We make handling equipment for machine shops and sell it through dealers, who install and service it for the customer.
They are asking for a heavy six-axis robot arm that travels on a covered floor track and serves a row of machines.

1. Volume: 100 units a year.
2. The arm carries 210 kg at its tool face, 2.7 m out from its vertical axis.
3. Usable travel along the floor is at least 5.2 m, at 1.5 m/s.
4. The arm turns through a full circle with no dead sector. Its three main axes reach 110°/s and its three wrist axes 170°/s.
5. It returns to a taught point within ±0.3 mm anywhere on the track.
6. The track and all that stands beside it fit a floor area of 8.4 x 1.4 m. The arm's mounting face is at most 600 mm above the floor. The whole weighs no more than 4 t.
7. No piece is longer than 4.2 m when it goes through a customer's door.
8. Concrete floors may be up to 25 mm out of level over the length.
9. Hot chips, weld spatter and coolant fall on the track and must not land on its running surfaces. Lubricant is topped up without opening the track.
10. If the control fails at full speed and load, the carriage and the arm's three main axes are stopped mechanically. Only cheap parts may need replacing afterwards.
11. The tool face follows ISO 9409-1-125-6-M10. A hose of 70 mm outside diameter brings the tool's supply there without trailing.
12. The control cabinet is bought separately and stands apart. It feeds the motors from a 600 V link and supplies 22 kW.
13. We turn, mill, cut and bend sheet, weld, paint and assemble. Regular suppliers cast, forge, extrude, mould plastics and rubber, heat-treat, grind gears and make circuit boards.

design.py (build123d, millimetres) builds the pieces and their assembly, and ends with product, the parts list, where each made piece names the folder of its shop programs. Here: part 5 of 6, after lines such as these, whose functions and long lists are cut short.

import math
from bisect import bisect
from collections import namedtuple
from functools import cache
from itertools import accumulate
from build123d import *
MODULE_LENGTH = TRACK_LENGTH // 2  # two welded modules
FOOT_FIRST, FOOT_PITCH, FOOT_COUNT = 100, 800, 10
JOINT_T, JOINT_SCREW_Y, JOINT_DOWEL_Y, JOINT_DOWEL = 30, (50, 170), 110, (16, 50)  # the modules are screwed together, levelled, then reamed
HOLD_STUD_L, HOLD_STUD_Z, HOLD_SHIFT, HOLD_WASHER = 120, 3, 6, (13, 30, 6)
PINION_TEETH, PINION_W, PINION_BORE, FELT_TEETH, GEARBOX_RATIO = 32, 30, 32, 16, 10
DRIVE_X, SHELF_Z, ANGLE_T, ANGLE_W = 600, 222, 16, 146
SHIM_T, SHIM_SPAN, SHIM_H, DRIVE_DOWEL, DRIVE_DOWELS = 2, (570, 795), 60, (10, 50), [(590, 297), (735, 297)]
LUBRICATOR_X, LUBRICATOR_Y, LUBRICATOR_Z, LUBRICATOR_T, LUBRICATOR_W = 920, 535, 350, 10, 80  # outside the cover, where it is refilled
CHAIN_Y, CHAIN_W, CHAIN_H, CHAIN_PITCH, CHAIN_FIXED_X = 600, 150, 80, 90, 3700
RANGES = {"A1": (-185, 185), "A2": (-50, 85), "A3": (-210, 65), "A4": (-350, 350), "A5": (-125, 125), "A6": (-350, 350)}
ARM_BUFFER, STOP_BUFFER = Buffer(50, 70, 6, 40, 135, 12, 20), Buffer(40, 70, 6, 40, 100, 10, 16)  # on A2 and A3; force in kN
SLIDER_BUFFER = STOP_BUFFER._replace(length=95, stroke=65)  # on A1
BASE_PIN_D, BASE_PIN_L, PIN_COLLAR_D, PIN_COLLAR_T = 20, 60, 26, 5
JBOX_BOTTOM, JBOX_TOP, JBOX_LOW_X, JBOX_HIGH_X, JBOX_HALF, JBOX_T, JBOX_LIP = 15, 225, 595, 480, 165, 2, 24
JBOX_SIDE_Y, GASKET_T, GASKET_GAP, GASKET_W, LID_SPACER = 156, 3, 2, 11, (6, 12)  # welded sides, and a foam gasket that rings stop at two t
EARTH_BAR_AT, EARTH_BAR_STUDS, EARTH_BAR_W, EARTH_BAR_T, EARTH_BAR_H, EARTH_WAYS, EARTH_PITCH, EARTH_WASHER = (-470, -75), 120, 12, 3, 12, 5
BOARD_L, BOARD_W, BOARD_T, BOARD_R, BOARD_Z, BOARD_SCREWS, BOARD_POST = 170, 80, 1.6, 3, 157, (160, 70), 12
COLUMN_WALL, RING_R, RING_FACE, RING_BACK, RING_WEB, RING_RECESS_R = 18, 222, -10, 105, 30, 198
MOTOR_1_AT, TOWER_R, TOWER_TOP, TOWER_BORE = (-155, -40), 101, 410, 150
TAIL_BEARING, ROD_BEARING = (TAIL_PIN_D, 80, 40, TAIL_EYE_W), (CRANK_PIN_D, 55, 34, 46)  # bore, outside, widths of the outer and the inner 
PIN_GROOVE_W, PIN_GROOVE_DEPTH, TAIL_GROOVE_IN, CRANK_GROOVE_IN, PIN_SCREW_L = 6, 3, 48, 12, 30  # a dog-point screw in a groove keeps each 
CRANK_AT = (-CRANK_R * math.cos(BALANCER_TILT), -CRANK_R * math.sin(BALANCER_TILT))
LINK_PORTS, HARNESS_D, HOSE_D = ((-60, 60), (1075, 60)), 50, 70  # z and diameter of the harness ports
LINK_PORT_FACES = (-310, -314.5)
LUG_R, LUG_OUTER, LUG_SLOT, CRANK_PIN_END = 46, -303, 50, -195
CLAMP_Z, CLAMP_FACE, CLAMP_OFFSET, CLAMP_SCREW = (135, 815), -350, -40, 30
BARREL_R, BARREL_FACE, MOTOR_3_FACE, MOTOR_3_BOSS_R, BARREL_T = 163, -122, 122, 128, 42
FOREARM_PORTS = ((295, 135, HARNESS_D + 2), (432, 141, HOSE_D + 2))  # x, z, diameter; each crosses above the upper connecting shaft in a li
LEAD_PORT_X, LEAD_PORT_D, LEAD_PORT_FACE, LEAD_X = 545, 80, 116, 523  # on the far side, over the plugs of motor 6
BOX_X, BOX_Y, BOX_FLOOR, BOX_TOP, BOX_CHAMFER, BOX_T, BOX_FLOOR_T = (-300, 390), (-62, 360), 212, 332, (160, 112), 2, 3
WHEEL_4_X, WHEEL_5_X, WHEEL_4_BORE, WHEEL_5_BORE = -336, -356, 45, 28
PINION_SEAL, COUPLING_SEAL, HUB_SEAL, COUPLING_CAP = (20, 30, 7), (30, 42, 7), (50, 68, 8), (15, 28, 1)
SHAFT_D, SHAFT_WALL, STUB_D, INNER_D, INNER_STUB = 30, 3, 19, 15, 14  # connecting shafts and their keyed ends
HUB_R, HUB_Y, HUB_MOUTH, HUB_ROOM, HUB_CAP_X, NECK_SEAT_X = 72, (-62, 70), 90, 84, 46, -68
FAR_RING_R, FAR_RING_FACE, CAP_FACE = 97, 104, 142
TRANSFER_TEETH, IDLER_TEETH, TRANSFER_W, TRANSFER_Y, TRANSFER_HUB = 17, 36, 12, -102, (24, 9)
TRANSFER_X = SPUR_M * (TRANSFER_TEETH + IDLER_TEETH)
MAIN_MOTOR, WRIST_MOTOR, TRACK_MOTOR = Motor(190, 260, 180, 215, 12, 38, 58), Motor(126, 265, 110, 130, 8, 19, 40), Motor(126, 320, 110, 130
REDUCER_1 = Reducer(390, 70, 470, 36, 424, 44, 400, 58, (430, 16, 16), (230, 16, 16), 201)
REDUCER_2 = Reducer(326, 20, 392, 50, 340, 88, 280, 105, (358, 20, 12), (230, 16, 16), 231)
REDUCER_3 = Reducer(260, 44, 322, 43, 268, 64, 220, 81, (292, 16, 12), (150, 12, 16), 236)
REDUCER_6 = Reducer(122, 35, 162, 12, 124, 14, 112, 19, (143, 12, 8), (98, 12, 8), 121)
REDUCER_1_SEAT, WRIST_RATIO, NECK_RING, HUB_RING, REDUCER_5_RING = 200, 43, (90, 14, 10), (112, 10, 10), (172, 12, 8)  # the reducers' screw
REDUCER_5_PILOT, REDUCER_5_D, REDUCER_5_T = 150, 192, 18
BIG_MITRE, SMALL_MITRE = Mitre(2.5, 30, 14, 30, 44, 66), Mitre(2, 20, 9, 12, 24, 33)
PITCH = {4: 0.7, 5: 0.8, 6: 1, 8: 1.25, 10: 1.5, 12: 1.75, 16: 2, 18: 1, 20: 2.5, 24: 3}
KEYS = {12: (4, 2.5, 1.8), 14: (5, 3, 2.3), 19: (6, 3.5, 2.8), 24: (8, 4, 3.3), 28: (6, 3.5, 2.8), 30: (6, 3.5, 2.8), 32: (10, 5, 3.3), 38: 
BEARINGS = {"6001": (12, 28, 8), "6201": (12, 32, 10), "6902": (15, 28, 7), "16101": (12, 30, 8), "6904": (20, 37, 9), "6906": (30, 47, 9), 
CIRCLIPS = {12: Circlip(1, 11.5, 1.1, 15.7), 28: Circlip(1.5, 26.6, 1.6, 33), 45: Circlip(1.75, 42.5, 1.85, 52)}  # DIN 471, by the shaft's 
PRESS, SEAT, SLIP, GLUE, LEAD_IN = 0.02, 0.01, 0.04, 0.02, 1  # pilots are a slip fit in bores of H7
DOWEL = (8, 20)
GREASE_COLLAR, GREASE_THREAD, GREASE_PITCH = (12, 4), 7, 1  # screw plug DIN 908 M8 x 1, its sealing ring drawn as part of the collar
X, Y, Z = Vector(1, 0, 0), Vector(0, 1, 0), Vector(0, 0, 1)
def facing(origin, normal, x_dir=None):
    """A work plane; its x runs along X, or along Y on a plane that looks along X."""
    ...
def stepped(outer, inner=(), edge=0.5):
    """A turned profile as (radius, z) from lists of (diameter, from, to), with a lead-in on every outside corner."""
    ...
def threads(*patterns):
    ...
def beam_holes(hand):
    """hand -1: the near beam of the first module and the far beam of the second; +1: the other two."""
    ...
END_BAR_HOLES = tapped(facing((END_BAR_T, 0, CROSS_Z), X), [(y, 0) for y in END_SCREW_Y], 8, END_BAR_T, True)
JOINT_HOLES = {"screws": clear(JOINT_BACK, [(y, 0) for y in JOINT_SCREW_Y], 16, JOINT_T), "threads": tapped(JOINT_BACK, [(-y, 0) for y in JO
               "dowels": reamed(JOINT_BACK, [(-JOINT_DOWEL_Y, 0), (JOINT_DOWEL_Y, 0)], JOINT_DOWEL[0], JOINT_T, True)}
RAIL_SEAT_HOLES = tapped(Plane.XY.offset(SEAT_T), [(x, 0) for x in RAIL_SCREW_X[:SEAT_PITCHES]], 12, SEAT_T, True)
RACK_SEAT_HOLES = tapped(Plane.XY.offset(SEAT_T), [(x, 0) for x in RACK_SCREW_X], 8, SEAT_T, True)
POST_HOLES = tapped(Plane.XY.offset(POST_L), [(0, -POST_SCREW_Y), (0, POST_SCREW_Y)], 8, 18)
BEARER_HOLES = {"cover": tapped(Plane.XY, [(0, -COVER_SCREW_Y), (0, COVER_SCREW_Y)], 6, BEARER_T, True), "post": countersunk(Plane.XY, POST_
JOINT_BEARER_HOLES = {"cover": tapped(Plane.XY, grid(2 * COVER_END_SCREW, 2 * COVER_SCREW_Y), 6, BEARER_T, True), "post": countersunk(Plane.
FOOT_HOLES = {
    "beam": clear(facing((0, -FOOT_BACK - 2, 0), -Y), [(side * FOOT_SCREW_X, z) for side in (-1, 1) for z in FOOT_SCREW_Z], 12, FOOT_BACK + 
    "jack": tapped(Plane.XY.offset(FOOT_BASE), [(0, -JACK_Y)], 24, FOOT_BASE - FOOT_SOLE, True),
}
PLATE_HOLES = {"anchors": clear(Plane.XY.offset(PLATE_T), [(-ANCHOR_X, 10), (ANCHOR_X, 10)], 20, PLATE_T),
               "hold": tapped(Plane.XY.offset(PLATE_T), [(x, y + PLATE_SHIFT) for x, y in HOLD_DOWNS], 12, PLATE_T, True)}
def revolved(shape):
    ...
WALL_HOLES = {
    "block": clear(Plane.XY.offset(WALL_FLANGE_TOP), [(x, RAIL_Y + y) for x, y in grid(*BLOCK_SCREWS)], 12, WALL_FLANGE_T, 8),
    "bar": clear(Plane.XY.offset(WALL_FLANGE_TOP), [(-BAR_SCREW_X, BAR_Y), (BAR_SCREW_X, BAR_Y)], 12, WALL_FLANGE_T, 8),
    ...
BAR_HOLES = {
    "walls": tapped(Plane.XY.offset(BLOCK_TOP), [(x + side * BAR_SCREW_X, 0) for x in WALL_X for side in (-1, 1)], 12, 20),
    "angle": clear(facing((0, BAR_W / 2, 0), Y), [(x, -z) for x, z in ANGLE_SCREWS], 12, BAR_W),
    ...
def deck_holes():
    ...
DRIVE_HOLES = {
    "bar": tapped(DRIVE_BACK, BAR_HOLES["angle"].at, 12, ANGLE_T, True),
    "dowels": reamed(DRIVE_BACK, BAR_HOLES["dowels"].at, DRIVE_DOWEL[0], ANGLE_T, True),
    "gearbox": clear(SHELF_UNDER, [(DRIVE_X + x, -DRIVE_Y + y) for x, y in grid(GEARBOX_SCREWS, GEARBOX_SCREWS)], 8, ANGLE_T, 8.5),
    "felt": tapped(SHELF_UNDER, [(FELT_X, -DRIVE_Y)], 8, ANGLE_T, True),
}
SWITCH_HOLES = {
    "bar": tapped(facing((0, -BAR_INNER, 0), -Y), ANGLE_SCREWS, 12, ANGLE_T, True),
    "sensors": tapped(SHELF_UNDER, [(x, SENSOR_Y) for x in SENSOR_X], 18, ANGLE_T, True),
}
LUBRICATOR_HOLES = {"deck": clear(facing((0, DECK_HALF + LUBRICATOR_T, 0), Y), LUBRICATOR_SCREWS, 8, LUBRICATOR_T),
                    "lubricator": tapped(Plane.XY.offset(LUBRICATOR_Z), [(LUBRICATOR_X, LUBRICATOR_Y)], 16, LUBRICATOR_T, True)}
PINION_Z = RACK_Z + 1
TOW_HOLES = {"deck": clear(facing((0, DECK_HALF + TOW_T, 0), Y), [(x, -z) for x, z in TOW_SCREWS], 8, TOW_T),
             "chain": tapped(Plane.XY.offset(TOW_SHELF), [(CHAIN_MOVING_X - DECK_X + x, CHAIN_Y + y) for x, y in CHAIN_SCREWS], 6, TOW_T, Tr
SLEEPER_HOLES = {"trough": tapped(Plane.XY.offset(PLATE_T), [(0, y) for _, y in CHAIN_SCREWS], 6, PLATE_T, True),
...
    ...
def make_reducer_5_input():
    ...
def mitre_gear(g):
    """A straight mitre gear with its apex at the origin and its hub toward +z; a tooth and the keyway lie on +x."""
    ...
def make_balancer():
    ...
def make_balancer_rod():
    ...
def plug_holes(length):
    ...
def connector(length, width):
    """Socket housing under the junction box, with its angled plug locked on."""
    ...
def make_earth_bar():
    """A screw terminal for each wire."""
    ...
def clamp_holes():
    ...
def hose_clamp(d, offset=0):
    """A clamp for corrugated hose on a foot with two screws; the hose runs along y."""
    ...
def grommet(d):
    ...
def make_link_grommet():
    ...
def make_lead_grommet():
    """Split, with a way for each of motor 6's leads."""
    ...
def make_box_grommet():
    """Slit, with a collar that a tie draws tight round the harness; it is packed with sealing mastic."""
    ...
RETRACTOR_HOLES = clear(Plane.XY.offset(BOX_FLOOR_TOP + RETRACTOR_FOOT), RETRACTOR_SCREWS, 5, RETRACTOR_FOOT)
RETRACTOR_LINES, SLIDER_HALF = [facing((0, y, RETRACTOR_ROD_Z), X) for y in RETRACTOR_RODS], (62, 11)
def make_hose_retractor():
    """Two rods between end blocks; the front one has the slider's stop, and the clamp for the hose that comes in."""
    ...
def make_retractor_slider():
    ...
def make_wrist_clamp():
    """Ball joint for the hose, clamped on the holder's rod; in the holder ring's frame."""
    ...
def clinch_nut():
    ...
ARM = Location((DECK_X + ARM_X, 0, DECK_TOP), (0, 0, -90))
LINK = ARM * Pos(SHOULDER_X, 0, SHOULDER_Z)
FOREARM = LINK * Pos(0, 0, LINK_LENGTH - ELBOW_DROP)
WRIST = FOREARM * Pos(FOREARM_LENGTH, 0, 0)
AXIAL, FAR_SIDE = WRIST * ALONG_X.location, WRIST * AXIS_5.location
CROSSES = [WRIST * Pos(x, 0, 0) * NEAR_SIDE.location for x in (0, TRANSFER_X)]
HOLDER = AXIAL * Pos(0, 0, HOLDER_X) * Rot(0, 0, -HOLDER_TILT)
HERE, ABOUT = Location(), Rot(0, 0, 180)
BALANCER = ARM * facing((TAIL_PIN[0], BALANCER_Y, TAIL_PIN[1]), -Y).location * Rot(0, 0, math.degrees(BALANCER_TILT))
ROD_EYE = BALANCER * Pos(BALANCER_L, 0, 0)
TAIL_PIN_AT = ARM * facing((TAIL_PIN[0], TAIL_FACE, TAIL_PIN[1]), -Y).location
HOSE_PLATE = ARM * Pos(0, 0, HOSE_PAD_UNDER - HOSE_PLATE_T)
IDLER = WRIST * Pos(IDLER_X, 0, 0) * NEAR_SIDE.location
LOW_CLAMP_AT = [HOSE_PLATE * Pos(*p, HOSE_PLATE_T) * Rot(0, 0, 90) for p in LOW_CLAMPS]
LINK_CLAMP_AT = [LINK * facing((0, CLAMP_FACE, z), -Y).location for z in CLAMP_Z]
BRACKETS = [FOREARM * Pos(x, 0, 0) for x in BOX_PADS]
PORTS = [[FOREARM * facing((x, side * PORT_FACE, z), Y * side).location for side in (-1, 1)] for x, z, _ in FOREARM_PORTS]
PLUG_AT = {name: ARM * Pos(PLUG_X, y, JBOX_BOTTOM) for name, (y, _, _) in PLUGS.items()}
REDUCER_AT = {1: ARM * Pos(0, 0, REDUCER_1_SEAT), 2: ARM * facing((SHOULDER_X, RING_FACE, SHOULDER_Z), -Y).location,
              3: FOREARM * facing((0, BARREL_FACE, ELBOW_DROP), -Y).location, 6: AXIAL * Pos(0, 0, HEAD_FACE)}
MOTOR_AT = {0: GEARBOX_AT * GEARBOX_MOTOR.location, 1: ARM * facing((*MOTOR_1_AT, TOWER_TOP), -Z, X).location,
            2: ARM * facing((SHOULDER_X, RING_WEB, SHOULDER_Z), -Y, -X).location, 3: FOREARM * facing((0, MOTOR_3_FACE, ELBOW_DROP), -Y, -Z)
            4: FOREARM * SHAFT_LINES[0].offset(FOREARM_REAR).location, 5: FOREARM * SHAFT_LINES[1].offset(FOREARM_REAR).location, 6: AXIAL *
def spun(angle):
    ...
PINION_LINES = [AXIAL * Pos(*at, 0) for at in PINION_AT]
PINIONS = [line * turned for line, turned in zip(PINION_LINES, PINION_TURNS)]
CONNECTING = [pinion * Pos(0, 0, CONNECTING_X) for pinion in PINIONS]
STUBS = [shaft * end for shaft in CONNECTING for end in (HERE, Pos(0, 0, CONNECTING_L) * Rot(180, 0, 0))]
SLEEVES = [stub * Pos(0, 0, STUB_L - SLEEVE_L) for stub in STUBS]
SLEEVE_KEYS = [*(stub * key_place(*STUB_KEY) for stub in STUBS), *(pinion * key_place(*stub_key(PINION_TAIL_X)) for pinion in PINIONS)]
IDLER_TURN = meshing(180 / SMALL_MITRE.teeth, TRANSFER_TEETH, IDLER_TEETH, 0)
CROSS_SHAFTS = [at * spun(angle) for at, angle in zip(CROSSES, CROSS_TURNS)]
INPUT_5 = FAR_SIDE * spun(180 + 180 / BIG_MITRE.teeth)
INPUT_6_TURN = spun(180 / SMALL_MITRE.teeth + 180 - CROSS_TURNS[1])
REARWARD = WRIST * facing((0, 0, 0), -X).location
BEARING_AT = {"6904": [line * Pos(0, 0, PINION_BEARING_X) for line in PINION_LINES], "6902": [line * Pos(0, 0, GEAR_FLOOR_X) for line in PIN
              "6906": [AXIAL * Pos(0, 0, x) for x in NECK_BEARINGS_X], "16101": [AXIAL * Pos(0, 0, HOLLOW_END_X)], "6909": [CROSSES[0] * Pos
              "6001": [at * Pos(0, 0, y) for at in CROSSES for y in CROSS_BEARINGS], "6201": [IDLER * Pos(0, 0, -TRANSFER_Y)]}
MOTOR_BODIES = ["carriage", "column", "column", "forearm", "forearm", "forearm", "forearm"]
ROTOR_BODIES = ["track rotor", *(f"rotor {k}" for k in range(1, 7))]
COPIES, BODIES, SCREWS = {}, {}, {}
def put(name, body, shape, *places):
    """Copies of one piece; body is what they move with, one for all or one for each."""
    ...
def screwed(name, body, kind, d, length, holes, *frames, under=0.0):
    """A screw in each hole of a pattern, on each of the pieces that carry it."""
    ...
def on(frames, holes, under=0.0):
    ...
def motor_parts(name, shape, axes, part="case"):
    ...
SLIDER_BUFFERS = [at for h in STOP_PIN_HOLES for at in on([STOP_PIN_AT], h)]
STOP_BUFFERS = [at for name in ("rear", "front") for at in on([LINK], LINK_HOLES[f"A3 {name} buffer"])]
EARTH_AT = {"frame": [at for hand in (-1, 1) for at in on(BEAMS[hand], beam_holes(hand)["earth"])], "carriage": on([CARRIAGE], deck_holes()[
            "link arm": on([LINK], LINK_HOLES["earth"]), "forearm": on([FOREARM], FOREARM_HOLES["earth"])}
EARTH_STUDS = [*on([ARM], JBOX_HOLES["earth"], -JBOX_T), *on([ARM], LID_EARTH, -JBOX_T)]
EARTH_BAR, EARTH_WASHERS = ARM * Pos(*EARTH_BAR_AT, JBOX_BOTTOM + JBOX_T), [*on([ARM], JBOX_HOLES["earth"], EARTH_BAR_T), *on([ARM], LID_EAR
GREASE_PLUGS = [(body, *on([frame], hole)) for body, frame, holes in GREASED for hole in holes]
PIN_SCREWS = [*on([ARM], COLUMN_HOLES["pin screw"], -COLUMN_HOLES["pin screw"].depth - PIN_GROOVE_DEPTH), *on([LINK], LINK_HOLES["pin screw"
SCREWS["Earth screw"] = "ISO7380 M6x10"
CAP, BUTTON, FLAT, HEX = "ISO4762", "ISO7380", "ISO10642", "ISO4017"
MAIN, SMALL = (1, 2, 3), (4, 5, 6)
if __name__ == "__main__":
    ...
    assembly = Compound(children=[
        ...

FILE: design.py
        *put("Motor connector", "carriage", connector(*PLUGS["motor"][1:]), PLUG_AT["motor"]),  # Motor connector
        *put("Data connector", "carriage", connector(*PLUGS["data"][1:]), PLUG_AT["data"]),  # Data connector
        *screwed("Connector screw", "carriage", CAP, 4, 10, JBOX_HOLES["plugs"], ARM),  # Connector screw
        *put("Lid nut", "carriage", clinch_nut(), *(at * Rot(180, 0, 0) for at in on([ARM], JBOX_HOLES["nuts"], -JBOX_T))),  # Lid nut
        *put("Box grommet", "carriage", make_box_grommet(), ARM * JBOX_WAY.location),  # Box grommet
        *put("Earth stud", "carriage", revolved(stepped([(5, 0, 12)], edge=0)), *EARTH_STUDS),  # Earth stud
        *put("Earth bar", "carriage", make_earth_bar(), EARTH_BAR),  # Earth bar
        *put("Earth lock washer", "carriage", plain_ring(*EARTH_WASHER), *EARTH_WASHERS),  # Earth lock washer
        *put("Earth nut", "carriage", hex_nut(5, 4.7), *(at * Pos(0, 0, EARTH_WASHER[2]) for at in EARTH_WASHERS)),  # Earth nut
        *put("Earth screw", [body for body, places in EARTH_AT.items() for _ in places], button_screw(6, 10), *(at for places in EARTH_AT.values() for at in places)),  # Earth screw
        *put("Junction lid", "carriage", make_junction_lid(), ARM),  # Junction lid
        *put("Lid gasket", "carriage", make_lid_gasket(), ARM * LID_ON.offset(-GASKET_T).location),  # Lid gasket

        *put("Lid spacer", "carriage", plain_ring(*LID_SPACER, GASKET_GAP), *on([ARM], JBOX_HOLES["nuts"])),  # Lid spacer
        *screwed("Lid screw", "carriage", BUTTON, 5, 12, LID_HOLES, ARM),  # Lid screw
        *put("A1 reducer case", "carriage", reducer_case(REDUCER_1), REDUCER_AT[1]),  # A1 reducer case
        *put("A1 reducer output", "column", reducer_output(REDUCER_1), REDUCER_AT[1]),  # A1 reducer output
        *put("A1 input gear", "rotor 1", input_gear(MAIN_MOTOR, 56, 36, TOWER_TOP - COLUMN_SEAT + 49.8), MOTOR_AT[1]),  # A1 input gear
        *put("A1 O-ring", "carriage", o_ring(REDUCER_1.pilot - 4.8, 3), REDUCER_AT[1] * Pos(0, 0, -10)),  # A1 O-ring
        *screwed("A1 case screw", "carriage", CAP, 16, 50, BASE_HOLES["reducer"], ARM),  # A1 case screw
        *screwed("A1 output screw", "column", CAP, 16, 130, reducer_output_holes(REDUCER_1), REDUCER_AT[1]),  # A1 output screw
        *put("Column", "column", make_column(), ARM),  # Column
        *put("Column dowel", "column", make_column_dowel(), ARM * spun(COLUMN_DOWEL_ANGLE) * Pos(COLUMN_DOWEL_R, 0, COLUMN_SEAT) * Rot(180, 0, 0)),  # Column dowel
        *put("Input O-ring", "column", o_ring(*INPUT_RING), ARM * Pos(*MOTOR_1_AT, COLUMN_SEAT + INPUT_RING_DEPTH / 2)),  # Input O-ring
        *put("Cable tube", "column", make_cable_tube(), ARM),  # Cable tube
        *motor_parts("Main motor", motor_case(MAIN_MOTOR), MAIN),  # Main motor
        *motor_parts("Main rotor", motor_rotor(MAIN_MOTOR), MAIN, "rotor"),  # Main rotor
        *motor_parts("Main brake", motor_brake(MAIN_MOTOR), MAIN, "brake"),  # Main brake
        *motor_parts("Main resolver", motor_resolver(MAIN_MOTOR), MAIN, "resolver"),  # Main resolver
        *screwed("Main motor screw", MOTOR_BODIES[1:4], CAP, 12, 35, motor_holes(MAIN_MOTOR), *(MOTOR_AT[k] for k in MAIN)),  # Main motor screw
        *put("Hose plate", "column", make_hose_plate(), HOSE_PLATE),  # Hose plate
        *screwed("Hose plate screw with thread lock", "column", CAP, 10, 25, COLUMN_HOLES["hose plate"], ARM),  # Hose plate screw with thread lock
        *put("Hose clamp", "column", hose_clamp(HOSE_D), LOW_CLAMP_AT[0]),  # Hose clamp
        *put("Harness clamp", "column", hose_clamp(HARNESS_D), LOW_CLAMP_AT[1]),  # Harness clamp
        *screwed("Low clamp screw", "column", CAP, 8, 20, clamp_holes(), *LOW_CLAMP_AT),  # Low clamp screw
        *put("A2 reducer case", "column", reducer_case(REDUCER_2), REDUCER_AT[2]),  # A2 reducer case
        *put("A2 reducer output", "link arm", reducer_output(REDUCER_2), REDUCER_AT[2]),  # A2 reducer output
        *put("A2 input gear", "rotor 2", input_gear(MAIN_MOTOR, 56, 44, RING_WEB - RING_FACE + REDUCER_2.face - 18.2), MOTOR_AT[2]),  # A2 input gear
        *put("A2 O-ring", "column", o_ring(REDUCER_2.pilot - 4.8, 3), REDUCER_AT[2] * Pos(0, 0, -10)),  # A2 O-ring
        *screwed("A2 case screw", "column", CAP, 12, 70, COLUMN_HOLES["reducer 2"], ARM),  # A2 case screw
        *screwed("A2 output screw", "link arm", CAP, 16, 130, reducer_output_holes(REDUCER_2), REDUCER_AT[2]),  # A2 output screw
        *put("Link arm", "link arm", make_link_arm(), LINK),  # Link arm
        *put("Link grommet", "link arm", make_link_grommet(), *(LINK * facing((0, y, z), -Y).location for (z, _), y in zip(LINK_PORTS, LINK_PORT_FACES))),  # Link grommet
        *put("Link clamp", "link arm", hose_clamp(HOSE_D, CLAMP_OFFSET), *LINK_CLAMP_AT),  # Link clamp
        *screwed("Link clamp screw", "link arm", CAP, 8, 20, clamp_holes(), *LINK_CLAMP_AT),  # Link clamp screw
        *put("Tail pin", "column", make_tail_pin(), TAIL_PIN_AT),  # Tail pin
        *put("Crank pin", "link arm", make_crank_pin(), LINK * facing((CRANK_AT[0], CRANK_PIN_END, CRANK_AT[1]), -Y).location),  # Crank pin
        *put("Balancer cylinder", "balancer", make_balancer(), BALANCER),  # Balancer cylinder
        *put("Balancer rod", "balancer rod", make_balancer_rod(), ROD_EYE),  # Balancer rod
        *put("Tail bearing outer", "balancer", roller_ring(TAIL_BEARING, True), BALANCER),  # Tail bearing outer
        *put("Tail bearing inner", "column", roller_ring(TAIL_BEARING, False), BALANCER),  # Tail bearing inner
        *put("Rod bearing outer", "balancer rod", roller_ring(ROD_BEARING, True), ROD_EYE),  # Rod bearing outer
        *put("Rod bearing inner", "link arm", roller_ring(ROD_BEARING, False), ROD_EYE),  # Rod bearing inner
        *put("Pin screw", ["column", "link arm"], dog_screw(8, PIN_SCREW_L), *PIN_SCREWS),  # Pin screw
        *put("Arm buffer", "link arm", crush_buffer(ARM_BUFFER), *on([LINK], LINK_HOLES["A2 buffers"])),  # Arm buffer
        *put("Long stop buffer", "stop pin", crush_buffer(SLIDER_BUFFER), *SLIDER_BUFFERS),  # Long stop buffer
        *put("Stop buffer", "link arm", crush_buffer(STOP_BUFFER), *STOP_BUFFERS),  # Stop buffer
        *put("A3 reducer case", "forearm", reducer_case(REDUCER_3), REDUCER_AT[3]),  # A3 reducer case
        *put("A3 reducer output", "link arm", reducer_output(REDUCER_3), REDUCER_AT[3]),  # A3 reducer output
        *put("A3 input gear", "rotor 3", input_gear(MAIN_MOTOR, 56, 36, MOTOR_3_FACE - BARREL_FACE + REDUCER_3.face - 18.2), MOTOR_AT[3]),  # A3 input gear
        *put("A3 O-ring", "forearm", o_ring(REDUCER_3.pilot - 4.8, 3), REDUCER_AT[3] * Pos(0, 0, -10)),  # A3 O-ring
        *screwed("A3 case screw", "forearm", CAP, 12, 50, reducer_case_holes(REDUCER_3), REDUCER_AT[3]),  # A3 case screw
        *screwed("A3 output screw", "link arm", CAP, 16, 130, reducer_output_holes(REDUCER_3), REDUCER_AT[3]),  # A3 output screw
        *put("Forearm", "forearm", make_forearm(), FOREARM),  # Forearm
        *put("Harness liner", "forearm", make_harness_liner(), PORTS[0][0]),  # Harness liner
        *put("Hose liner", "forearm", make_hose_liner(), PORTS[1][0]),  # Hose liner
        *put("Lead grommet", "forearm", make_lead_grommet(), FOREARM * LEAD_PORT.offset(LEAD_PORT_FACE).location),  # Lead grommet
        *put("Harness grommet", "forearm", grommet(FOREARM_PORTS[0][2]), *PORTS[0]),  # Harness grommet
        *put("Hose grommet", "forearm", grommet(FOREARM_PORTS[1][2]), *PORTS[1]),  # Hose grommet
        *put("Box bracket", "forearm", make_box_bracket(), *BRACKETS),  # Box bracket
        *screwed("Box bracket screw", "forearm", CAP, 8, 20, BRACKET_HOLES["arm"], *BRACKETS),  # Box bracket screw
        *put("Box floor", "forearm", make_box_floor(), FOREARM),  # Box floor
        *screwed("Box floor screw", "forearm", BUTTON, 8, 12, BOX_FLOOR_HOLES["brackets"], FOREARM),  # Box floor screw
        *put("Hood nut", "forearm", clinch_nut(), *(at * Rot(180, 0, 0) for side in ("right", "left") for at in on([FOREARM], BOX_FLOOR_HOLES[side], -BOX_FLOOR_T))),  # Hood nut
        *put("Box front", "forearm", make_box_front(), FOREARM),  # Box front
        *screwed("Box front screw", "forearm", BUTTON, 6, 16, BOX_FLOOR_HOLES["front"], FOREARM),  # Box front screw
        *put("Hose retractor", "forearm", make_hose_retractor(), FOREARM),  # Hose retractor
        *put("Retractor slider", "retractor", make_retractor_slider(), FOREARM),  # Retractor slider
        *put("Retractor spring", "forearm", plain_ring(SPRING_D - 2 * SPRING_WIRE, SPRING_D, SPRING_X[1] - SPRING_X[0]), *(FOREARM * line.offset(SPRING_X[0]).location for line in RETRACTOR_LINES)),  # Retractor spring
        *put("Retractor nut", "forearm", clinch_nut(), *(at * Rot(180, 0, 0) for at in on([FOREARM], BOX_FLOOR_HOLES["retractor"], -BOX_FLOOR_T))),  # Retractor nut
        *screwed("Retractor screw", "forearm", BUTTON, 5, 12, RETRACTOR_HOLES, FOREARM),  # Retractor screw
        *put("Box hood", "forearm", make_box_hood(), FOREARM),  # Box hood
        *screwed("Hood screw", "forearm", BUTTON, 5, 8, HOOD_HOLES, FOREARM),  # Hood screw
        *motor_parts("Wrist motor", motor_case(WRIST_MOTOR), SMALL),  # Wrist motor
        *motor_parts("Wrist rotor", motor_rotor(WRIST_MOTOR), SMALL, "rotor"),  # Wrist rotor
        *motor_parts("Wrist brake", motor_brake(WRIST_MOTOR), SMALL, "brake"),  # Wrist brake
        *motor_parts("Wrist resolver", motor_resolver(WRIST_MOTOR), SMALL, "resolver"),  # Wrist resolver
        *screwed("Wrist motor screw", "forearm", CAP, 8, 25, motor_holes(WRIST_MOTOR), *(MOTOR_AT[k] for k in SMALL)),  # Wrist motor screw
        *put("Shaft tube", ROTOR_BODIES[4:6], make_shaft_tube(), *CONNECTING),  # Shaft tube
        *put("Shaft stub", [ROTOR_BODIES[k] for k in (4, 4, 5, 5)], make_shaft_stub(), *STUBS),  # Shaft stub
        *put("Wrist adapter", "forearm", make_wrist_adapter(), AXIAL),  # Wrist adapter
        *screwed("Adapter screw", "forearm", CAP, 10, 70, ADAPTER_HOLES["arm"], AXIAL),  # Adapter screw
        *put("Wrist dowel", "forearm", dowel(*DOWEL), *(at for name in ("arm dowel", "case dowel") for at in on([AXIAL], ADAPTER_HOLES[name], -DOWEL[1] / 2))),  # Wrist dowel
        *put("Pinion seal", "forearm", plain_ring(*PINION_SEAL), *(line * Pos(0, 0, PINION_SEAL_X) for line in PINION_LINES)),  # Pinion seal
        *put("Coupling seal", "forearm", plain_ring(*COUPLING_SEAL), AXIAL * Pos(0, 0, COUPLING_SEAL_X)),  # Coupling seal
        *put("Bearing 6910 outer", "forearm", bearing_ring("6910", True), *BEARING_AT["6910"]),  # Bearing 6910 outer
        *put("Bearing 6910 inner", "hollow shaft", bearing_ring("6910", False), *BEARING_AT["6910"]),  # Bearing 6910 inner
        *put("Bearing 6904 outer", "forearm", bearing_ring("6904", True), *BEARING_AT["6904"]),  # Bearing 6904 outer
        *put("Bearing 6904 inner", ROTOR_BODIES[4:6], bearing_ring("6904", False), *BEARING_AT["6904"]),  # Bearing 6904 inner
        *put("Bearing 6902 outer", "forearm", bearing_ring("6902", True), *BEARING_AT["6902"]),  # Bearing 6902 outer
        *put("Bearing 6902 inner", ROTOR_BODIES[4:6], bearing_ring("6902", False), *BEARING_AT["6902"]),  # Bearing 6902 inner
        *put("A4 pinion shaft", "rotor 4", make_pinion_shaft_4(), PINIONS[0]),  # A4 pinion shaft
        *put("A5 pinion shaft", "rotor 5", make_pinion_shaft_5(), PINIONS[1]),  # A5 pinion shaft
        *put("Gear case", "forearm", make_gear_case(), AXIAL),  # Gear case
        *put("Grease plug", [body for body, _ in GREASE_PLUGS], make_grease_plug(), *(at for _, at in GREASE_PLUGS)),  # Grease plug
        *put("A4 reducer case", "forearm", make_reducer_4_case(), AXIAL),  # A4 reducer case
        *put("A4 reducer output", "wrist", make_reducer_4_output(), AXIAL),  # A4 reducer output
        *put("A4 reducer input", "input 4", make_reducer_4_input(), AXIAL),  # A4 reducer input
        *screwed("A4 case screw", "forearm", CAP, 10, 140, REDUCER_4_HOLES["case"], AXIAL),  # A4 case screw
        *screwed("A4 output screw", "wrist", CAP, 10, 80, REDUCER_4_HOLES["output"], AXIAL),  # A4 output screw
        *put("A4 wheel", "input 4", make_wheel_4(), AXIAL * Pos(0, 0, WHEEL_4_X)),  # A4 wheel
        *put("A5 wheel", "hollow shaft", make_wheel_5(), AXIAL * Pos(0, 0, WHEEL_5_X)),  # A5 wheel
        *put("A4 wheel circlip", "input 4", circlip(WHEEL_4_BORE), AXIAL * Pos(0, 0, WHEEL_4_CLIP[1])),  # A4 wheel circlip
        *put("A5 wheel circlip", "hollow shaft", circlip(WHEEL_5_BORE), AXIAL * Pos(0, 0, WHEEL_5_CLIP[1])),  # A5 wheel circlip
        *put("Hollow shaft", "hollow shaft", make_hollow_shaft(), AXIAL),  # Hollow shaft
        *put("Wheel key", "hollow shaft", key_for(*HOLLOW_KEYS[0]), AXIAL * key_place(*HOLLOW_KEYS[0])),  # Wheel key
        *put("Big mitre key", "hollow shaft", key_for(*HOLLOW_KEYS[1]), AXIAL * key_place(*HOLLOW_KEYS[1])),  # Big mitre key
        *put("Bearing 6906 outer", "wrist", bearing_ring("6906", True), *BEARING_AT["6906"]),  # Bearing 6906 outer
        *put("Bearing 6906 inner", "hollow shaft", bearing_ring("6906", False), *BEARING_AT["6906"]),  # Bearing 6906 inner
        *put("Big mitre shim", "hollow shaft", plain_ring(30.1, 35, -NECK_SEAT_X - BIG_MITRE.back), AXIAL * Pos(0, 0, NECK_SEAT_X)),  # Big mitre shim
        *put("Big mitre gear", ["hollow shaft", "input 5"], mitre_gear(BIG_MITRE), REARWARD, INPUT_5),  # Big mitre gear
        *put("Coupling sleeve", [ROTOR_BODIES[k] for k in (4, 4, 5, 5)], make_coupling_sleeve(), *SLEEVES),  # Coupling sleeve
        *put("Motor coupling", "rotor 6", make_motor_coupling(), AXIAL * Pos(0, 0, INNER_X + INNER_STUB_L - COUPLING_L) * ABOUT),  # Motor coupling
        *put("Coupling cap", "rotor 6", plain_ring(INNER_D + GLUE, *COUPLING_CAP[1:]), AXIAL * Pos(0, 0, INNER_X + INNER_STUB_L)),  # Coupling cap
        *put("Inner shaft", "rotor 6", make_inner_shaft(), AXIAL),  # Inner shaft
        *put("Sleeve key", [ROTOR_BODIES[k] for k in (4, 4, 5, 5, 4, 5)], key_for(*STUB_KEY), *SLEEVE_KEYS),  # Sleeve key
        *put("Coupling key", "rotor 6", key_for(*INNER_KEYS[0]), AXIAL * key_place(*INNER_KEYS[0])),  # Coupling key
        *put("Bearing 16101 outer", "hollow shaft", bearing_ring("16101", True), *BEARING_AT["16101"]),  # Bearing 16101 outer
        *put("Bearing 16101 inner", "rotor 6", bearing_ring("16101", False), *BEARING_AT["16101"]),  # Bearing 16101 inner
        *put("Small shim", ["rotor 6", "cross 1", "cross 2", "swing"], plain_ring(12.1, 17, 1), AXIAL * Pos(0, 0, HOLLOW_END_X + 8), *(at * Pos(0, 0, CROSS_BEARINGS[1] + 8) for at in CROSSES), IDLER * Pos(0, 0, IDLER_CLIP[1] - 1)),  # Small shim
        *put("Mitre spacer", ["cross 1", "cross 2"], plain_ring(12.1, 17, CROSS_BEARINGS[0] - SMALL_MITRE.back), *(at * Pos(0, 0, SMALL_MITRE.back) for at in CROSSES)),  # Mitre spacer
        *put("Small mitre gear", ["rotor 6", "cross 1", "cross 2", "input 6"], mitre_gear(SMALL_MITRE), REARWARD, *CROSS_SHAFTS, AXIAL * Pos(0, 0, TRANSFER_X) * INPUT_6_TURN),  # Small mitre gear
        *put("Small key", ["rotor 6", "cross 1", "cross 1", "cross 2", "cross 2"], key_for(*INNER_KEYS[1]), AXIAL * key_place(*INNER_KEYS[1]), *(at * key_place(*key) for at in CROSS_SHAFTS for key in CROSS_KEYS)),  # Small key
        *put("Wrist body", "wrist", make_wrist_body(), WRIST),  # Wrist body
        *put("Hub cap", "wrist", revolved(stepped([(HUB_MOUTH + 0.3, 0, 10)], edge=1)), AXIAL * Pos(0, 0, HUB_CAP_X)),  # Hub cap
        *put("Bearing 6909 outer", "wrist", bearing_ring("6909", True), *BEARING_AT["6909"]),  # Bearing 6909 outer
        *put("Bearing 6909 inner", "swing", bearing_ring("6909", False), *BEARING_AT["6909"]),  # Bearing 6909 inner
        *put("Hub seal", "wrist", plain_ring(*HUB_SEAL), FAR_SIDE * Pos(0, 0, HUB_Y[0])),  # Hub seal
        *put("A5 reducer carrier", "wrist", make_reducer_5_carrier(), FAR_SIDE),  # A5 reducer carrier
        *put("A5 reducer case", "swing", make_reducer_5_case(), FAR_SIDE),  # A5 reducer case
        *put("A5 reducer input", "input 5", make_reducer_5_input(), INPUT_5),  # A5 reducer input
        *put("A5 O-ring", "swing", o_ring(REDUCER_5_PILOT - 4.8, 3), FAR_SIDE * Pos(0, 0, FAR_RING_FACE - 10)),  # A5 O-ring
        *screwed("A5 carrier screw", "wrist", CAP, 10, 50, REDUCER_5_HOLES["output"], FAR_SIDE),  # A5 carrier screw
        *put("Reducer cap", "swing", make_reducer_cap(), FAR_SIDE),  # Reducer cap
        *screwed("A5 case screw", "swing", CAP, 8, 40, CAP_HOLES, FAR_SIDE),  # A5 case screw
        *put("Swing frame", "swing", make_swing_frame(), WRIST),  # Swing frame
        *put("Bearing cartridge", "swing", make_bearing_cartridge(), *CROSSES),  # Bearing cartridge
        *screwed("Cartridge screw", "swing", CAP, 6, 16, CARTRIDGE_HOLES, *CROSSES),  # Cartridge screw
        *put("Bearing 6001 outer", "swing", bearing_ring("6001", True), *BEARING_AT["6001"]),  # Bearing 6001 outer
        *put("Bearing 6001 inner", ["cross 1", "cross 1", "cross 2", "cross 2"], bearing_ring("6001", False), *BEARING_AT["6001"]),  # Bearing 6001 inner
        *put("Cross shaft", ["cross 1", "cross 2"], make_cross_shaft(), *CROSS_SHAFTS),  # Cross shaft
        *put("Transfer gear", ["cross 1", "cross 2"], make_transfer_gear(), *(at * Pos(0, 0, -TRANSFER_Y) for at in CROSS_SHAFTS)),  # Transfer gear
        *put("Transfer circlip", ["cross 1", "cross 2", "swing"], circlip(SMALL_MITRE.bore), *(at * Pos(0, 0, TRANSFER_CLIP[1]) for at in CROSS_SHAFTS), IDLER * Pos(0, 0, IDLER_CLIP[1])),  # Transfer circlip
        *put("Idler pin", "swing", make_idler_pin(), IDLER),  # Idler pin
        *put("Idler gear", "idler", make_idler_gear(), BEARING_AT["6201"][0] * spun(IDLER_TURN)),  # Idler gear
        *put("Bearing 6201 outer", "idler", bearing_ring("6201", True), *BEARING_AT["6201"]),  # Bearing 6201 outer
        *put("Bearing 6201 inner", "swing", bearing_ring("6201", False), *BEARING_AT["6201"]),  # Bearing 6201 inner
        *put("Side cover", "swing", make_side_cover(), WRIST),  # Side cover
        *screwed("Side cover screw", "swing", CAP, 5, 16, SIDE_COVER_HOLES, WRIST),  # Side cover screw
        *put("A6 reducer case", "swing", reducer_case(REDUCER_6), REDUCER_AT[6]),  # A6 reducer case
        *put("A6 reducer output", "flange", reducer_output(REDUCER_6), REDUCER_AT[6]),  # A6 reducer output
        *put("A6 reducer input", "input 6", make_reducer_6_input(), REDUCER_AT[6] * INPUT_6_TURN),  # A6 reducer input
        *put("A6 O-ring", "swing", o_ring(REDUCER_6.pilot - 4.8, 3), REDUCER_AT[6] * Pos(0, 0, -10)),  # A6 O-ring
        *screwed("A6 case screw with thread lock", "swing", CAP, 8, 20, reducer_case_holes(REDUCER_6), REDUCER_AT[6]),  # A6 case screw with thread lock
        *put("Tool flange", "flange", make_tool_flange(), AXIAL),  # Tool flange
        *screwed("Flange screw", "flange", CAP, 8, 20, FLANGE_HOLES["reducer"], AXIAL),  # Flange screw
        *put("Holder ring", "flange", make_holder_ring(), HOLDER),  # Holder ring

        *screwed("Holder screw", "flange", CAP, 8, 30, HOLDER_HOLES["screw"], HOLDER),  # Holder screw
        *put("Holder rod", "flange", make_holder_rod(), *on([HOLDER], HOLDER_HOLES["rod"], -ROD_STUB_L)),  # Holder rod
        *screwed("Rod screw with thread lock", "flange", CAP, 5, 12, HOLDER_HOLES["rod screw"], HOLDER),  # Rod screw with thread lock
        *put("Wrist hose clamp", "flange", make_wrist_clamp(), HOLDER),  # Wrist hose clamp
    ])

    # ============================================================ pieces
    YELLOW, ORANGE, TEAL, GREY, DARK, BLACK = "#e8f23e paint", "#f5821e paint", "#58bfba paint", "#d2d2d2 paint", "#4a4a4c paint", "#161616 paint"
    STEEL, SHEET, IRON, ALLOY, GEAR_STEEL = "mild steel S235", "steel DC01", "ductile iron", "alloy steel 42CrMo4", "case-hardening steel 16MnCr5"
    CAST_ALU, BAR_ALU, SHEET_ALU = "aluminium A356", "aluminium 6061-T6", "aluminium 5052-H32"
    HOSE = "#4c4c50 plastic"

    def taps(*patterns):
        return threads(*(h for p in patterns for h in (p.values() if isinstance(p, dict) else [p])))

    made = {
        "Right beam": (STEEL, DARK, beam_holes(-1)), "Left beam": (STEEL, DARK, beam_holes(1)), "Cross member": (STEEL, DARK), "End bar": (STEEL, DARK, END_BAR_HOLES),
        "Rail seat": (STEEL, DARK, RAIL_SEAT_HOLES), "Rack seat": (STEEL, DARK, RACK_SEAT_HOLES), "Cover post": (STEEL, DARK, POST_HOLES), "Splice plate": (STEEL, DARK),
        "Floor plate": (STEEL, "#f4f4f4 paint", PLATE_HOLES), "Levelling pad": ("steel C45", TEAL), "Foot bracket": (IRON, TEAL, FOOT_HOLES), "Joint bar": (STEEL, DARK, JOINT_HOLES),
        "Switch cam": (STEEL, "zinc steel"), "Cover bearer": (STEEL, DARK, BEARER_HOLES), "Joint bearer": (STEEL, DARK, JOINT_BEARER_HOLES), "Track cover": (STEEL, GREY), "End plate": (STEEL, ORANGE),
        "Trough sleeper": (STEEL, GREY, SLEEPER_HOLES), "Chain trough": (SHEET, GREY), "Carriage wall": (IRON, ORANGE, WALL_HOLES), "Carrier bar": (STEEL, ORANGE, BAR_HOLES),
        "Drive bracket": (STEEL, ORANGE, DRIVE_HOLES), "Drive shim": (STEEL, "blackened steel"), "Switch bracket": (STEEL, ORANGE, SWITCH_HOLES), "Track pinion": (GEAR_STEEL, "steel"), "Pinion washer": ("steel C45", "blackened steel"),
        "Deck": (STEEL, ORANGE, deck_holes()), "Short guard": (STEEL, ORANGE), "Long guard": (STEEL, ORANGE), "Tow bracket": (STEEL, "#3a2a1e paint", TOW_HOLES),
        "Base": (IRON, "#565456 paint", BASE_HOLES), "Junction box": (SHEET, DARK), "Junction side": (SHEET, DARK), "Junction lid": (SHEET, "#d9d8b4 paint"), "Resolver board": ("FR4", "green"),
        "Lid gasket": ("foam", "black rubber"), "Stop pin": (ALLOY, "blackened steel", *STOP_PIN_HOLES), "Stop keeper": ("steel C45", DARK), "Lubricator bracket": (STEEL, ORANGE, LUBRICATOR_HOLES),
        "Harness liner": (BAR_ALU, "aluminium"), "Hose liner": (BAR_ALU, "aluminium"), "Idler gear": (GEAR_STEEL, "steel"), "Idler pin": (ALLOY, "steel"),
        "Column": (IRON, YELLOW, COLUMN_HOLES), "Cable tube": ("acetal (POM)", "black plastic"), "Hose plate": (STEEL, DARK, HOSE_PLATE_HOLES), "Link arm": (IRON, YELLOW, LINK_HOLES),
        "Tail pin": (ALLOY, "blackened steel", TAIL_PIN_HOLE), "Crank pin": (ALLOY, "blackened steel", CRANK_PIN_HOLE), "Forearm": (CAST_ALU, YELLOW, FOREARM_HOLES),
        "Box bracket": (STEEL, GREY, BRACKET_HOLES), "Box floor": (STEEL, DARK, BOX_FLOOR_HOLES), "Box front": ("acetal (POM)", "black plastic", BOX_FRONT_HOLES), "Box hood": (SHEET_ALU, "#4e4a4a paint"),
        "Shaft tube": (STEEL, "steel"), "Shaft stub": (STEEL, "steel"), "Wrist adapter": (BAR_ALU, YELLOW, ADAPTER_HOLES), "A4 pinion shaft": (GEAR_STEEL, "steel"), "A5 pinion shaft": (GEAR_STEEL, "steel"),
        "Gear case": (BAR_ALU, YELLOW, *GREASE_HOLES), "A4 wheel": (GEAR_STEEL, "steel"), "A5 wheel": (GEAR_STEEL, "steel"), "Hollow shaft": (ALLOY, "steel"), "Coupling sleeve": ("steel C45", "steel"),
        "Motor coupling": ("steel C45", "steel"), "Inner shaft": (ALLOY, "steel"), "Wrist body": (IRON, YELLOW, BODY_HOLES, BODY_PORTS), "Reducer cap": (BAR_ALU, YELLOW), "Swing frame": (CAST_ALU, YELLOW, SWING_HOLES, SWING_PORTS),
        "Bearing cartridge": ("steel C45", "steel"), "Cross shaft": (ALLOY, "steel"), "Transfer gear": (GEAR_STEEL, "steel"), "Side cover": (CAST_ALU, YELLOW),
        "Tool flange": (ALLOY, "blackened steel", FLANGE_HOLES), "Holder ring": (BAR_ALU, "#2c2c2e paint", HOLDER_HOLES), "Holder rod": (ALLOY, "zinc steel", ROD_HOLE),
    }
    pieces = {name: {"folder": name.lower().replace(" ", "_"), "material": material, "finish": finish, **({"threads": taps(*holes)} if taps(*holes) else {})} for name, (material, finish, *holes) in made.items()}
    pieces |= {name: {"bought": size} for name, size in SCREWS.items()}
    for name, finish in {"Deck screw": ORANGE, "End plate screw": ORANGE, "Cover screw": GREY, "Base bolt": "blackened steel", "Side cover screw": YELLOW, "Hood screw": DARK}.items():
        pieces[name]["finish"] = finish

    def buy(what, finish, grams, holes=(), material="steel", **more):
        """grams gives each piece of the unit its mass; holes are the tapped holes of the first."""
        for k, (name, mass) in enumerate(grams.items()):
            pieces[name] = {"bought": what, "finish": finish if k == 0 else "steel", "material": material, "grams": mass, **(more if k == 0 else {})}
        if holes:
            pieces[next(iter(grams))]["threads"] = taps(*holes)

    def stud(d, z0, z1, pitch=None):
        return [{"male": True, "d": d, "pitch": pitch or PITCH[d], "from": [0, 0, z0], "to": [0, 0, z1]}]

    pieces |= {"Lock nut": {"bought": "ISO4032 M24"}, "Base washer": {"bought": "ISO7089 M24", "finish": "blackened steel"},
               "Board standoff": {"bought": f"STANDOFF M3x{BOARD_POST}"}, "Lid nut": {"bought": "CLINCH M5"}, "Hood nut": {"bought": "CLINCH M5"}, "Retractor nut": {"bought": "CLINCH M5"},
               "Earth stud": {"bought": "STUD M5x12"}, "Earth nut": {"bought": "ISO4032 M5"},
               "Hold-down stud with thread lock": {"bought": f"ROD M12x{HOLD_STUD_L}"}, "Hold-down nut": {"bought": "ISO4032 M12"}, "Drive dowel": {"bought": "ISO2338 {}x{}".format(*DRIVE_DOWEL)},
               "Joint dowel": {"bought": "ISO2338 {}x{}".format(*JOINT_DOWEL)}, "Wrist dowel": {"bought": "ISO2338 {}x{}".format(*DOWEL)}}
    for name, head in {"Locating pin": "round", "Diamond pin": "diamond"}.items():
        buy(f"{head} locating pin {BASE_PIN_D} x {BASE_PIN_L} with collar, hardened and ground", "steel", {name: 150})
    buy("diamond locating pin {} x {} without collar, hardened and ground".format(*COLUMN_DOWEL), "steel", {"Column dowel": 22})
    buy("floor anchor M20 x 200, resin, with nut and washer", "zinc steel", {"Floor anchor": 230})
    buy("heavy washer DIN 7349, {} x {} x {}".format(*HOLD_WASHER), "zinc steel", {"Hold-down washer": 27})
    buy("floor anchor M10 x 90, with nut and washer", "zinc steel", {"Sleeper anchor": 34})
    buy("profile rail guide size 45, long flanged roller blocks with wipers and a port for a 4 mm grease tube in the side of the end cap, C 116 kN, C0 231 kN, roll 6.3 kN m", "steel",
        {"Guide block": 4200, "Guide rail": 26200, "Short guide rail": 24000}, [BLOCK_HOLES])
    buy("rack module 3, 29 x 29, hardened and ground, matched set of 6 x 1018", "steel", {"Rack": 35400})
    buy("cellular polyurethane buffer 80 x 120 on a steel plate, 1.2 kJ, stud M12", "#d9c36a plastic", {"Track buffer": 560}, material="TPU", threads=stud(12, 0, -18))
    for name, b, grams in (("Arm buffer", ARM_BUFFER, 360), ("Stop buffer", STOP_BUFFER, 220), ("Long stop buffer", SLIDER_BUFFER, 280)):
        buy(f"crush buffer {b.d} x {b.length}, steel tube with a polyurethane cap, {b.force} kN over {b.stroke}, {b.force * b.stroke / 1000:g} kJ, stud M{b.screw}", "black rubber", {name: grams}, threads=stud(b.screw, 0, -b.stud))
    buy("hexagon spacer post 10 x 40, stud M6, with cable ties", "zinc steel", {"Tie post": 28}, threads=stud(6, 0, -8))
    buy(f"dog-point set screw ISO 4028 M8 x {PIN_SCREW_L}, with thread lock", "blackened steel", {"Pin screw": 9}, threads=stud(8, PIN_SCREW_L, 4))
    buy("screw plug DIN 908 M8 x 1 with collar and sealing ring", YELLOW, {"Grease plug": 6}, threads=stud(8, 0, -GREASE_THREAD, GREASE_PITCH))
    buy("grease nipple DIN 71412 A M8 x 1", "zinc steel", {"Grease nipple": 6}, threads=stud(8, 0, -GREASE_THREAD, GREASE_PITCH))
    buy("compression fitting M8 x 1 for a 4 mm grease tube", "zinc steel", {"Line fitting": 5}, threads=stud(8, 0, -GREASE_THREAD, GREASE_PITCH))
    buy("inductive safety switch M18, 24 V, 5 mm, two outputs", "nickel", {"Track switch": 70}, threads=stud(18, 46, -14))
    buy("grease lubricator 250 cm3, 24 V, with level switch", "#c8322a plastic", {"Lubricator": 550}, material="PA6", threads=stud(16, 0, -LUBRICATOR_T))
    buy("felt lubricating pinion module 3, 16 teeth, on its axle", "zinc steel", {"Felt axle": 60, "Felt pinion": 25}, threads=stud(8, SHELF_Z - PINION_Z - 3, SHELF_Z - PINION_Z + 9))
    pieces["Felt pinion"] |= {"material": "felt", "finish": "#e8e0c8 felt"}
    buy(f"heavy energy chain {CHAIN_W} x {CHAIN_H}, pitch {CHAIN_PITCH}, bend radius 200, cambered, self-supporting over 3.5 m with 3 kg/m of cables at 2 m/s, with end brackets", "#55565c plastic",
        {"Chain link": 300, "Chain fixed end": 300, "Chain moving end": 300}, material="PA6-GF30")
    for name in ("Chain fixed end", "Chain moving end"):
        pieces[name]["finish"] = pieces["Chain link"]["finish"]
    buy(f"protective earth bar, {EARTH_WAYS} screw terminals for 10 mm2", "brass", {"Earth bar": 105}, material="brass")
    buy("serrated lock washer DIN 6798 A 5.3", "zinc steel", {"Earth lock washer": 0.3}, material="spring steel")
    buy("feed connector housing, 600 V 70 A power and 24 V signal inserts", GREY, {"Feed connector": 1300}, material="aluminium")
    buy("heavy-duty connector size 24, 600 V 70 A, keyed, with angled plug", DARK, {"Motor connector": 750}, [plug_holes(PLUGS["motor"][1])], "aluminium")
    buy("heavy-duty connector size 6, 24 V 10 A and data, keyed, with angled plug", DARK, {"Data connector": 380}, [plug_holes(PLUGS["data"][1])], "aluminium")
    buy(f"right-angle hypoid gearbox {GEARBOX_RATIO}:1, 380 N m", DARK, {"Track gearbox": 9500, "Gearbox shaft": 2200, "Gearbox input": 500}, GEARBOX_HOLES)
    pieces["Gearbox shaft"]["threads"] = taps(GEARBOX_SHAFT_HOLE)
    buy("AC servo motor 600 V 4 kW, 13 N m, 3000 rpm, with 24 V brake 18 N m and resolver", "#3c3c40 paint", {"Track motor": 11000, "Track rotor": 4200, "Track brake": 1400, "Track resolver": 200})
    buy("AC servo motor 600 V 7.5 kW, 36 N m rated at 2000 rpm and 26 A, 4500 rpm at most, with shaft seal, 24 V brake 48 N m and resolver", "#3c3c40 paint", {"Main motor": 17000, "Main rotor": 7000, "Main brake": 2800, "Main resolver": 200})
    buy("AC servo motor 600 V 2.8 kW, 10 N m rated at 2700 rpm and 7 A, 4500 rpm at most, with shaft seal, 24 V brake 13 N m and resolver", "#4a4a4e paint", {"Wrist motor": 6500, "Wrist rotor": 2600, "Wrist brake": 1200, "Wrist resolver": 200})
    # The reducers and the wrist's gear rooms hold fluid gear grease, which is filled and changed through the plugs. Those, the wrist's flanges and the side cover are closed with sealant.
    buy(f"hollow cycloidal reducer {REDUCER_1.ratio}:1, 5000 N m, with main bearings, sealed on both sides", DARK, {"A1 reducer case": 29000, "A1 reducer output": 74000, "A1 input gear": 1700}, [reducer_case_holes(REDUCER_1)])
    buy(f"cycloidal reducer {REDUCER_2.ratio}:1, 7000 N m, with main bearings, sealed on both sides", YELLOW, {"A2 reducer case": 28000, "A2 reducer output": 52000, "A2 input gear": 1400}, [reducer_case_holes(REDUCER_2), reducer_ports(REDUCER_2)])
    buy(f"cycloidal reducer {REDUCER_3.ratio}:1, 4900 N m, with main bearings, sealed on both sides", YELLOW, {"A3 reducer case": 17000, "A3 reducer output": 33000, "A3 input gear": 2500}, [reducer_ports(REDUCER_3)])
    buy(f"hollow cycloidal reducer {WRIST_RATIO}:1, 1300 N m, with main bearings, sealed on both sides", BLACK, {"A4 reducer case": 8000, "A4 reducer output": 8000, "A4 reducer input": 900})
    pieces["A4 reducer output"]["finish"] = BLACK
    buy(f"cycloidal reducer {WRIST_RATIO}:1, 1300 N m, with main bearings, sealed on both sides", YELLOW, {"A5 reducer case": 2600, "A5 reducer carrier": 5200, "A5 reducer input": 600})
    buy(f"cycloidal reducer {REDUCER_6.ratio}:1, 800 N m, with main bearings, sealed on both sides", BLACK, {"A6 reducer case": 1600, "A6 reducer output": 3700, "A6 reducer input": 150})
    pieces["A6 reducer output"]["threads"] = taps(reducer_output_holes(REDUCER_6))
    pieces["A1 reducer output"]["threads"] = taps(reducer_ports(REDUCER_1))
    for axis, pilot in {1: REDUCER_1.pilot, 2: REDUCER_2.pilot, 3: REDUCER_3.pilot, 5: REDUCER_5_PILOT, 6: REDUCER_6.pilot}.items():
        pieces[f"A{axis} O-ring"] = {"bought": f"ORING {pilot - 4.8:g}x3", "material": "rubber NBR"}
    pieces["Input O-ring"] = {"bought": "ORING {}x{}".format(*INPUT_RING), "material": "rubber NBR"}
    buy("hydropneumatic counterbalance cylinder 56/40 x 220, two nitrogen accumulators, 170 bar", "#2e2e30 paint", {"Balancer cylinder": 32000, "Balancer rod": 6000})
    for name, sizes, (outer, inner) in (("Tail", TAIL_BEARING, (470, 370)), ("Rod", ROD_BEARING, (220, 130))):
        buy("sealed double-row roller bearing {} x {} x {}, inner ring {} wide, greased for life".format(*sizes), "steel", {f"{name} bearing outer": outer, f"{name} bearing inner": inner})
    for name, grams in {"6904": 18, "6906": 25, "6909": 65, "6910": 66, "16101": 12}.items():
        buy("sealed ball bearing {}, {} x {} x {}".format(name, *BEARINGS[name]), "steel", {f"Bearing {name} outer": grams, f"Bearing {name} inner": grams})
    for name in ("6001", "6201", "6902"):
        pieces |= {f"Bearing {name} {side}": {"bought": f"BEARING {name}"} for side in ("outer", "inner")}
    for name, (d, grams) in {"A4 wheel circlip": (WHEEL_4_BORE, 7.5), "A5 wheel circlip": (WHEEL_5_BORE, 2.9), "Transfer circlip": (SMALL_MITRE.bore, 0.5)}.items():
        buy(f"circlip DIN 471 {d} x {CIRCLIPS[d].thick}", "blackened steel", {name: grams}, material="spring steel", flexible=True)
    # The shims are chosen to set the mitre gears' backlash.
    for name, (what, grams) in {"Big mitre shim": ("shim ring 30 x 35 x 2", 4), "Small shim": ("shim ring 12 x 17 x 1", 0.9), "Mitre spacer": ("ground spacer ring 12 x 17 x 8", 7),
                                "Coupling cap": ("shim ring {} x {} x {}".format(*COUPLING_CAP), 3.4), "Lid spacer": ("stainless spacer ring 6 x 12 x 2", 1.3)}.items():
        buy(what, "steel", {name: grams})
    for name, (sizes, grams) in {"Pinion seal": (PINION_SEAL, 6), "Coupling seal": (COUPLING_SEAL, 10), "Hub seal": (HUB_SEAL, 26)}.items():
        buy("radial shaft lip seal {} x {} x {}".format(*sizes), "black rubber", {name: grams}, material="rubber NBR")
    buy("sealing end cap 90 x 10, rubber on steel", YELLOW, {"Hub cap": 60}, material="rubber NBR")
    buy("mitre gear module 2.5, 30 teeth, hardened and ground", "steel", {"Big mitre gear": 400})
    buy("mitre gear module 2, 20 teeth, hardened and ground", "steel", {"Small mitre gear": 80})
    for name, (d, z0, z1) in {"Wheel key": HOLLOW_KEYS[0], "Big mitre key": HOLLOW_KEYS[1], "Sleeve key": STUB_KEY, "Coupling key": INNER_KEYS[0], "Small key": INNER_KEYS[1]}.items():
        buy(f"parallel key DIN 6885 A {KEYS[d][0]} x {KEYS[d][0]} x {z1 - z0:g}", "steel", {name: round(KEYS[d][0] ** 2 * (z1 - z0) / 130)})
    for name, what, grams in (("Hose clamp", "system clamp for corrugated hose 70", 200), ("Harness clamp", "system clamp for corrugated hose 50", 150), ("Link clamp", "offset system clamp for corrugated hose 70", 220),
                              ("Wrist hose clamp", "ball-joint hose holder 70 with rod clamp", 750)):
        buy(what, "black plastic", {name: grams}, material="PA6")
    for name, what, grams in (("Hose grommet", "rubber grommet for hose 70", 90), ("Harness grommet", "rubber grommet for hose 50", 65), ("Link grommet", "low rubber grommet for hose 50", 25),
                              ("Box grommet", "slit rubber grommet 80 x 70 with strain relief", 35), ("Lead grommet", "split rubber grommet 80 for two cables", 110)):
        buy(what, "black rubber", {name: grams}, material="rubber NBR")
    buy(f"hose retractor for hose 70, {2 * RETRACTOR_TRAVEL} stroke, 40 to 120 N, two springs {SPRING_D} x {SPRING_WIRE} of free length {SPRING_FREE}", "aluminium",
        {"Hose retractor": 1250, "Retractor slider": 1500, "Retractor spring": 120}, material="aluminium")
    pieces["Retractor slider"] |= {"material": "PA6", "finish": "black plastic"}
    pieces["Retractor spring"]["material"] = "spring steel"

    def every(*names):
        return [f"{name}-{k + 1}" for name in names for k in range(len(COPIES[name]))]

    def spot(frame, *point):
        return [round(v, 3) for v in (frame * Pos(*point)).position]

    def way(frame, *direction):
        return [round(v, 6) for v in ((frame * Pos(*direction)).position - frame.position).normalized()]

    # ============================================================ joins and joints
    def pairs(how, first, *others):
        """Each copy of first with the copies of the same rank in others."""
        return [[a, b, how] for other in others for a, b in zip(first, other)]

    beams = [("Right beam-1", "Left beam-1"), ("Left beam-2", "Right beam-2")]  # near and far, by module
    station_beams = [beams[k * 2 // FOOT_COUNT] for k in range(FOOT_COUNT)]
    joins = [
        # MAG fillet welds
        *([member, side, "weld"] for member, pair in zip(every("Cross member", "End bar", "Joint bar"), station_beams + 2 * beams) for side in pair),
        *pairs("weld", every("Cover post"), [*every("Cross member"), "Joint bar-1"]),
        *([copy, beams[at.position.X >= MODULE_LENGTH - 1][at.position.Y > 0], "weld"] for name in ("Rail seat", "Rack seat") for copy, at in zip(every(name), COPIES[name])),
        *(["Chain trough-1", sleeper, "weld"] for sleeper in every("Trough sleeper")),
        *([side, "Junction box-1", "weld"] for side in every("Junction side")),
        *pairs("weld", every("Shaft stub"), [f"Shaft tube-{k}" for k in (1, 1, 2, 2)]),
        *([copy, "Deck-1", "press"] for copy in every("Locating pin", "Diamond pin")),
        *([copy, "Joint bar-1", "press"] for copy in every("Joint dowel")),
        *([copy, "Carrier bar-2", "press"] for copy in every("Drive dowel")),
        *([copy, "Junction box-1", "press"] for copy in [*every("Board standoff", "Lid nut", "Box grommet"), "Earth stud-1", "Earth stud-2"]), ["Earth stud-3", "Junction lid-1", "press"],
        *([copy, "Box floor-1", "press"] for copy in every("Hood nut", "Retractor nut")),
        *([copy, "Link arm-1", "press"] for copy in every("Link grommet", "Crank pin")),
        *pairs("press", every("Harness grommet", "Hose grommet", "Lead grommet"), [*2 * every("Harness liner"), *2 * every("Hose liner"), "Forearm-1"]),
        *([copy, "Wrist adapter-1", "press"] for copy in every("Pinion seal", "Coupling seal", "Wrist dowel")),
        *pairs("press", ["A4 pinion shaft-1", "A5 pinion shaft-1"], every("Bearing 6904 inner"), every("Bearing 6902 inner")),
        *([copy, "Hollow shaft-1", "press"] for copy in every("Bearing 6906 inner", "A5 wheel")),
        *([copy, "Wrist body-1", "press"] for copy in every("Bearing 6909 outer", "Hub seal", "Hub cap")),
        *pairs("press", every("Bearing 6001 inner"), [f"Cross shaft-{k}" for k in (1, 1, 2, 2)]),
        *pairs("press", every("Transfer gear"), every("Cross shaft")),
        *([f"{a}-1", f"{b}-1", "press"] for a, b in (("Track pinion", "Gearbox shaft"), ("Tail pin", "Column"), ("Column dowel", "Column"), ("Tail bearing inner", "Tail pin"),
                                                     ("Bearing 6910 inner", "A5 wheel"), ("Bearing 16101 inner", "Inner shaft"), ("Bearing 6201 outer", "Idler gear"), ("Idler pin", "Swing frame"))),
        # Retaining compound sets the sliding ring of each bearing
        *([copy, f"{housing}-1", "glue"] for name, housing in (("Bearing 6904 outer", "Wrist adapter"), ("Bearing 6910 outer", "Wrist adapter"), ("Bearing 6902 outer", "Gear case"), ("Bearing 6906 outer", "Wrist body"), ("Bearing 16101 outer", "Big mitre gear"),
                                                               ("Bearing 6909 inner", "Bearing cartridge"), ("Bearing 6201 inner", "Idler pin"), ("Tail bearing outer", "Balancer cylinder"), ("Rod bearing outer", "Balancer rod")) for copy in every(name)),
        ["Rod bearing inner-1", "Crank pin-1", "glue"],  # nothing backs this ring between the lugs, so it slides too; compound of medium strength, which lets go when warmed
        *pairs("glue", every("Bearing 6001 outer"), [f"Bearing cartridge-{k}" for k in (1, 1, 2, 2)]),
        *([copy, "Forearm-1", "glue"] for copy in every("Harness liner", "Hose liner")), ["Lid gasket-1", "Junction lid-1", "glue"],
        # Retaining compound; keys carry the torque, and shoulders the gears' thrust
        *pairs("glue", every("Big mitre gear", "Small mitre gear", "Coupling sleeve", "Motor coupling", "A4 wheel"),
               every("Hollow shaft", "A5 reducer input", "Inner shaft", "Cross shaft", "A6 reducer input", "Shaft stub", "Inner shaft", "A4 reducer input")),
        ["Coupling cap-1", "Motor coupling-1", "glue"],  # with sealant: it shuts the keyways
        *pairs("snap", every("A4 wheel circlip", "A5 wheel circlip", "Transfer circlip"), every("A4 reducer input", "Hollow shaft", "Cross shaft", "Idler pin")),
        ["Holder ring-1", "Tool flange-1", "clamp"], ["Wrist hose clamp-1", "Holder rod-1", "clamp"],
    ]

    def hinge(name, carrier, moves, frame, axis, point=(0, 0, 0)):
        return {"name": name, "type": "hinge", "on": carrier, "moves": moves, "at": spot(frame, *point), "axis": way(frame, *axis), **({"range": list(RANGES[name])} if name in RANGES else {})}
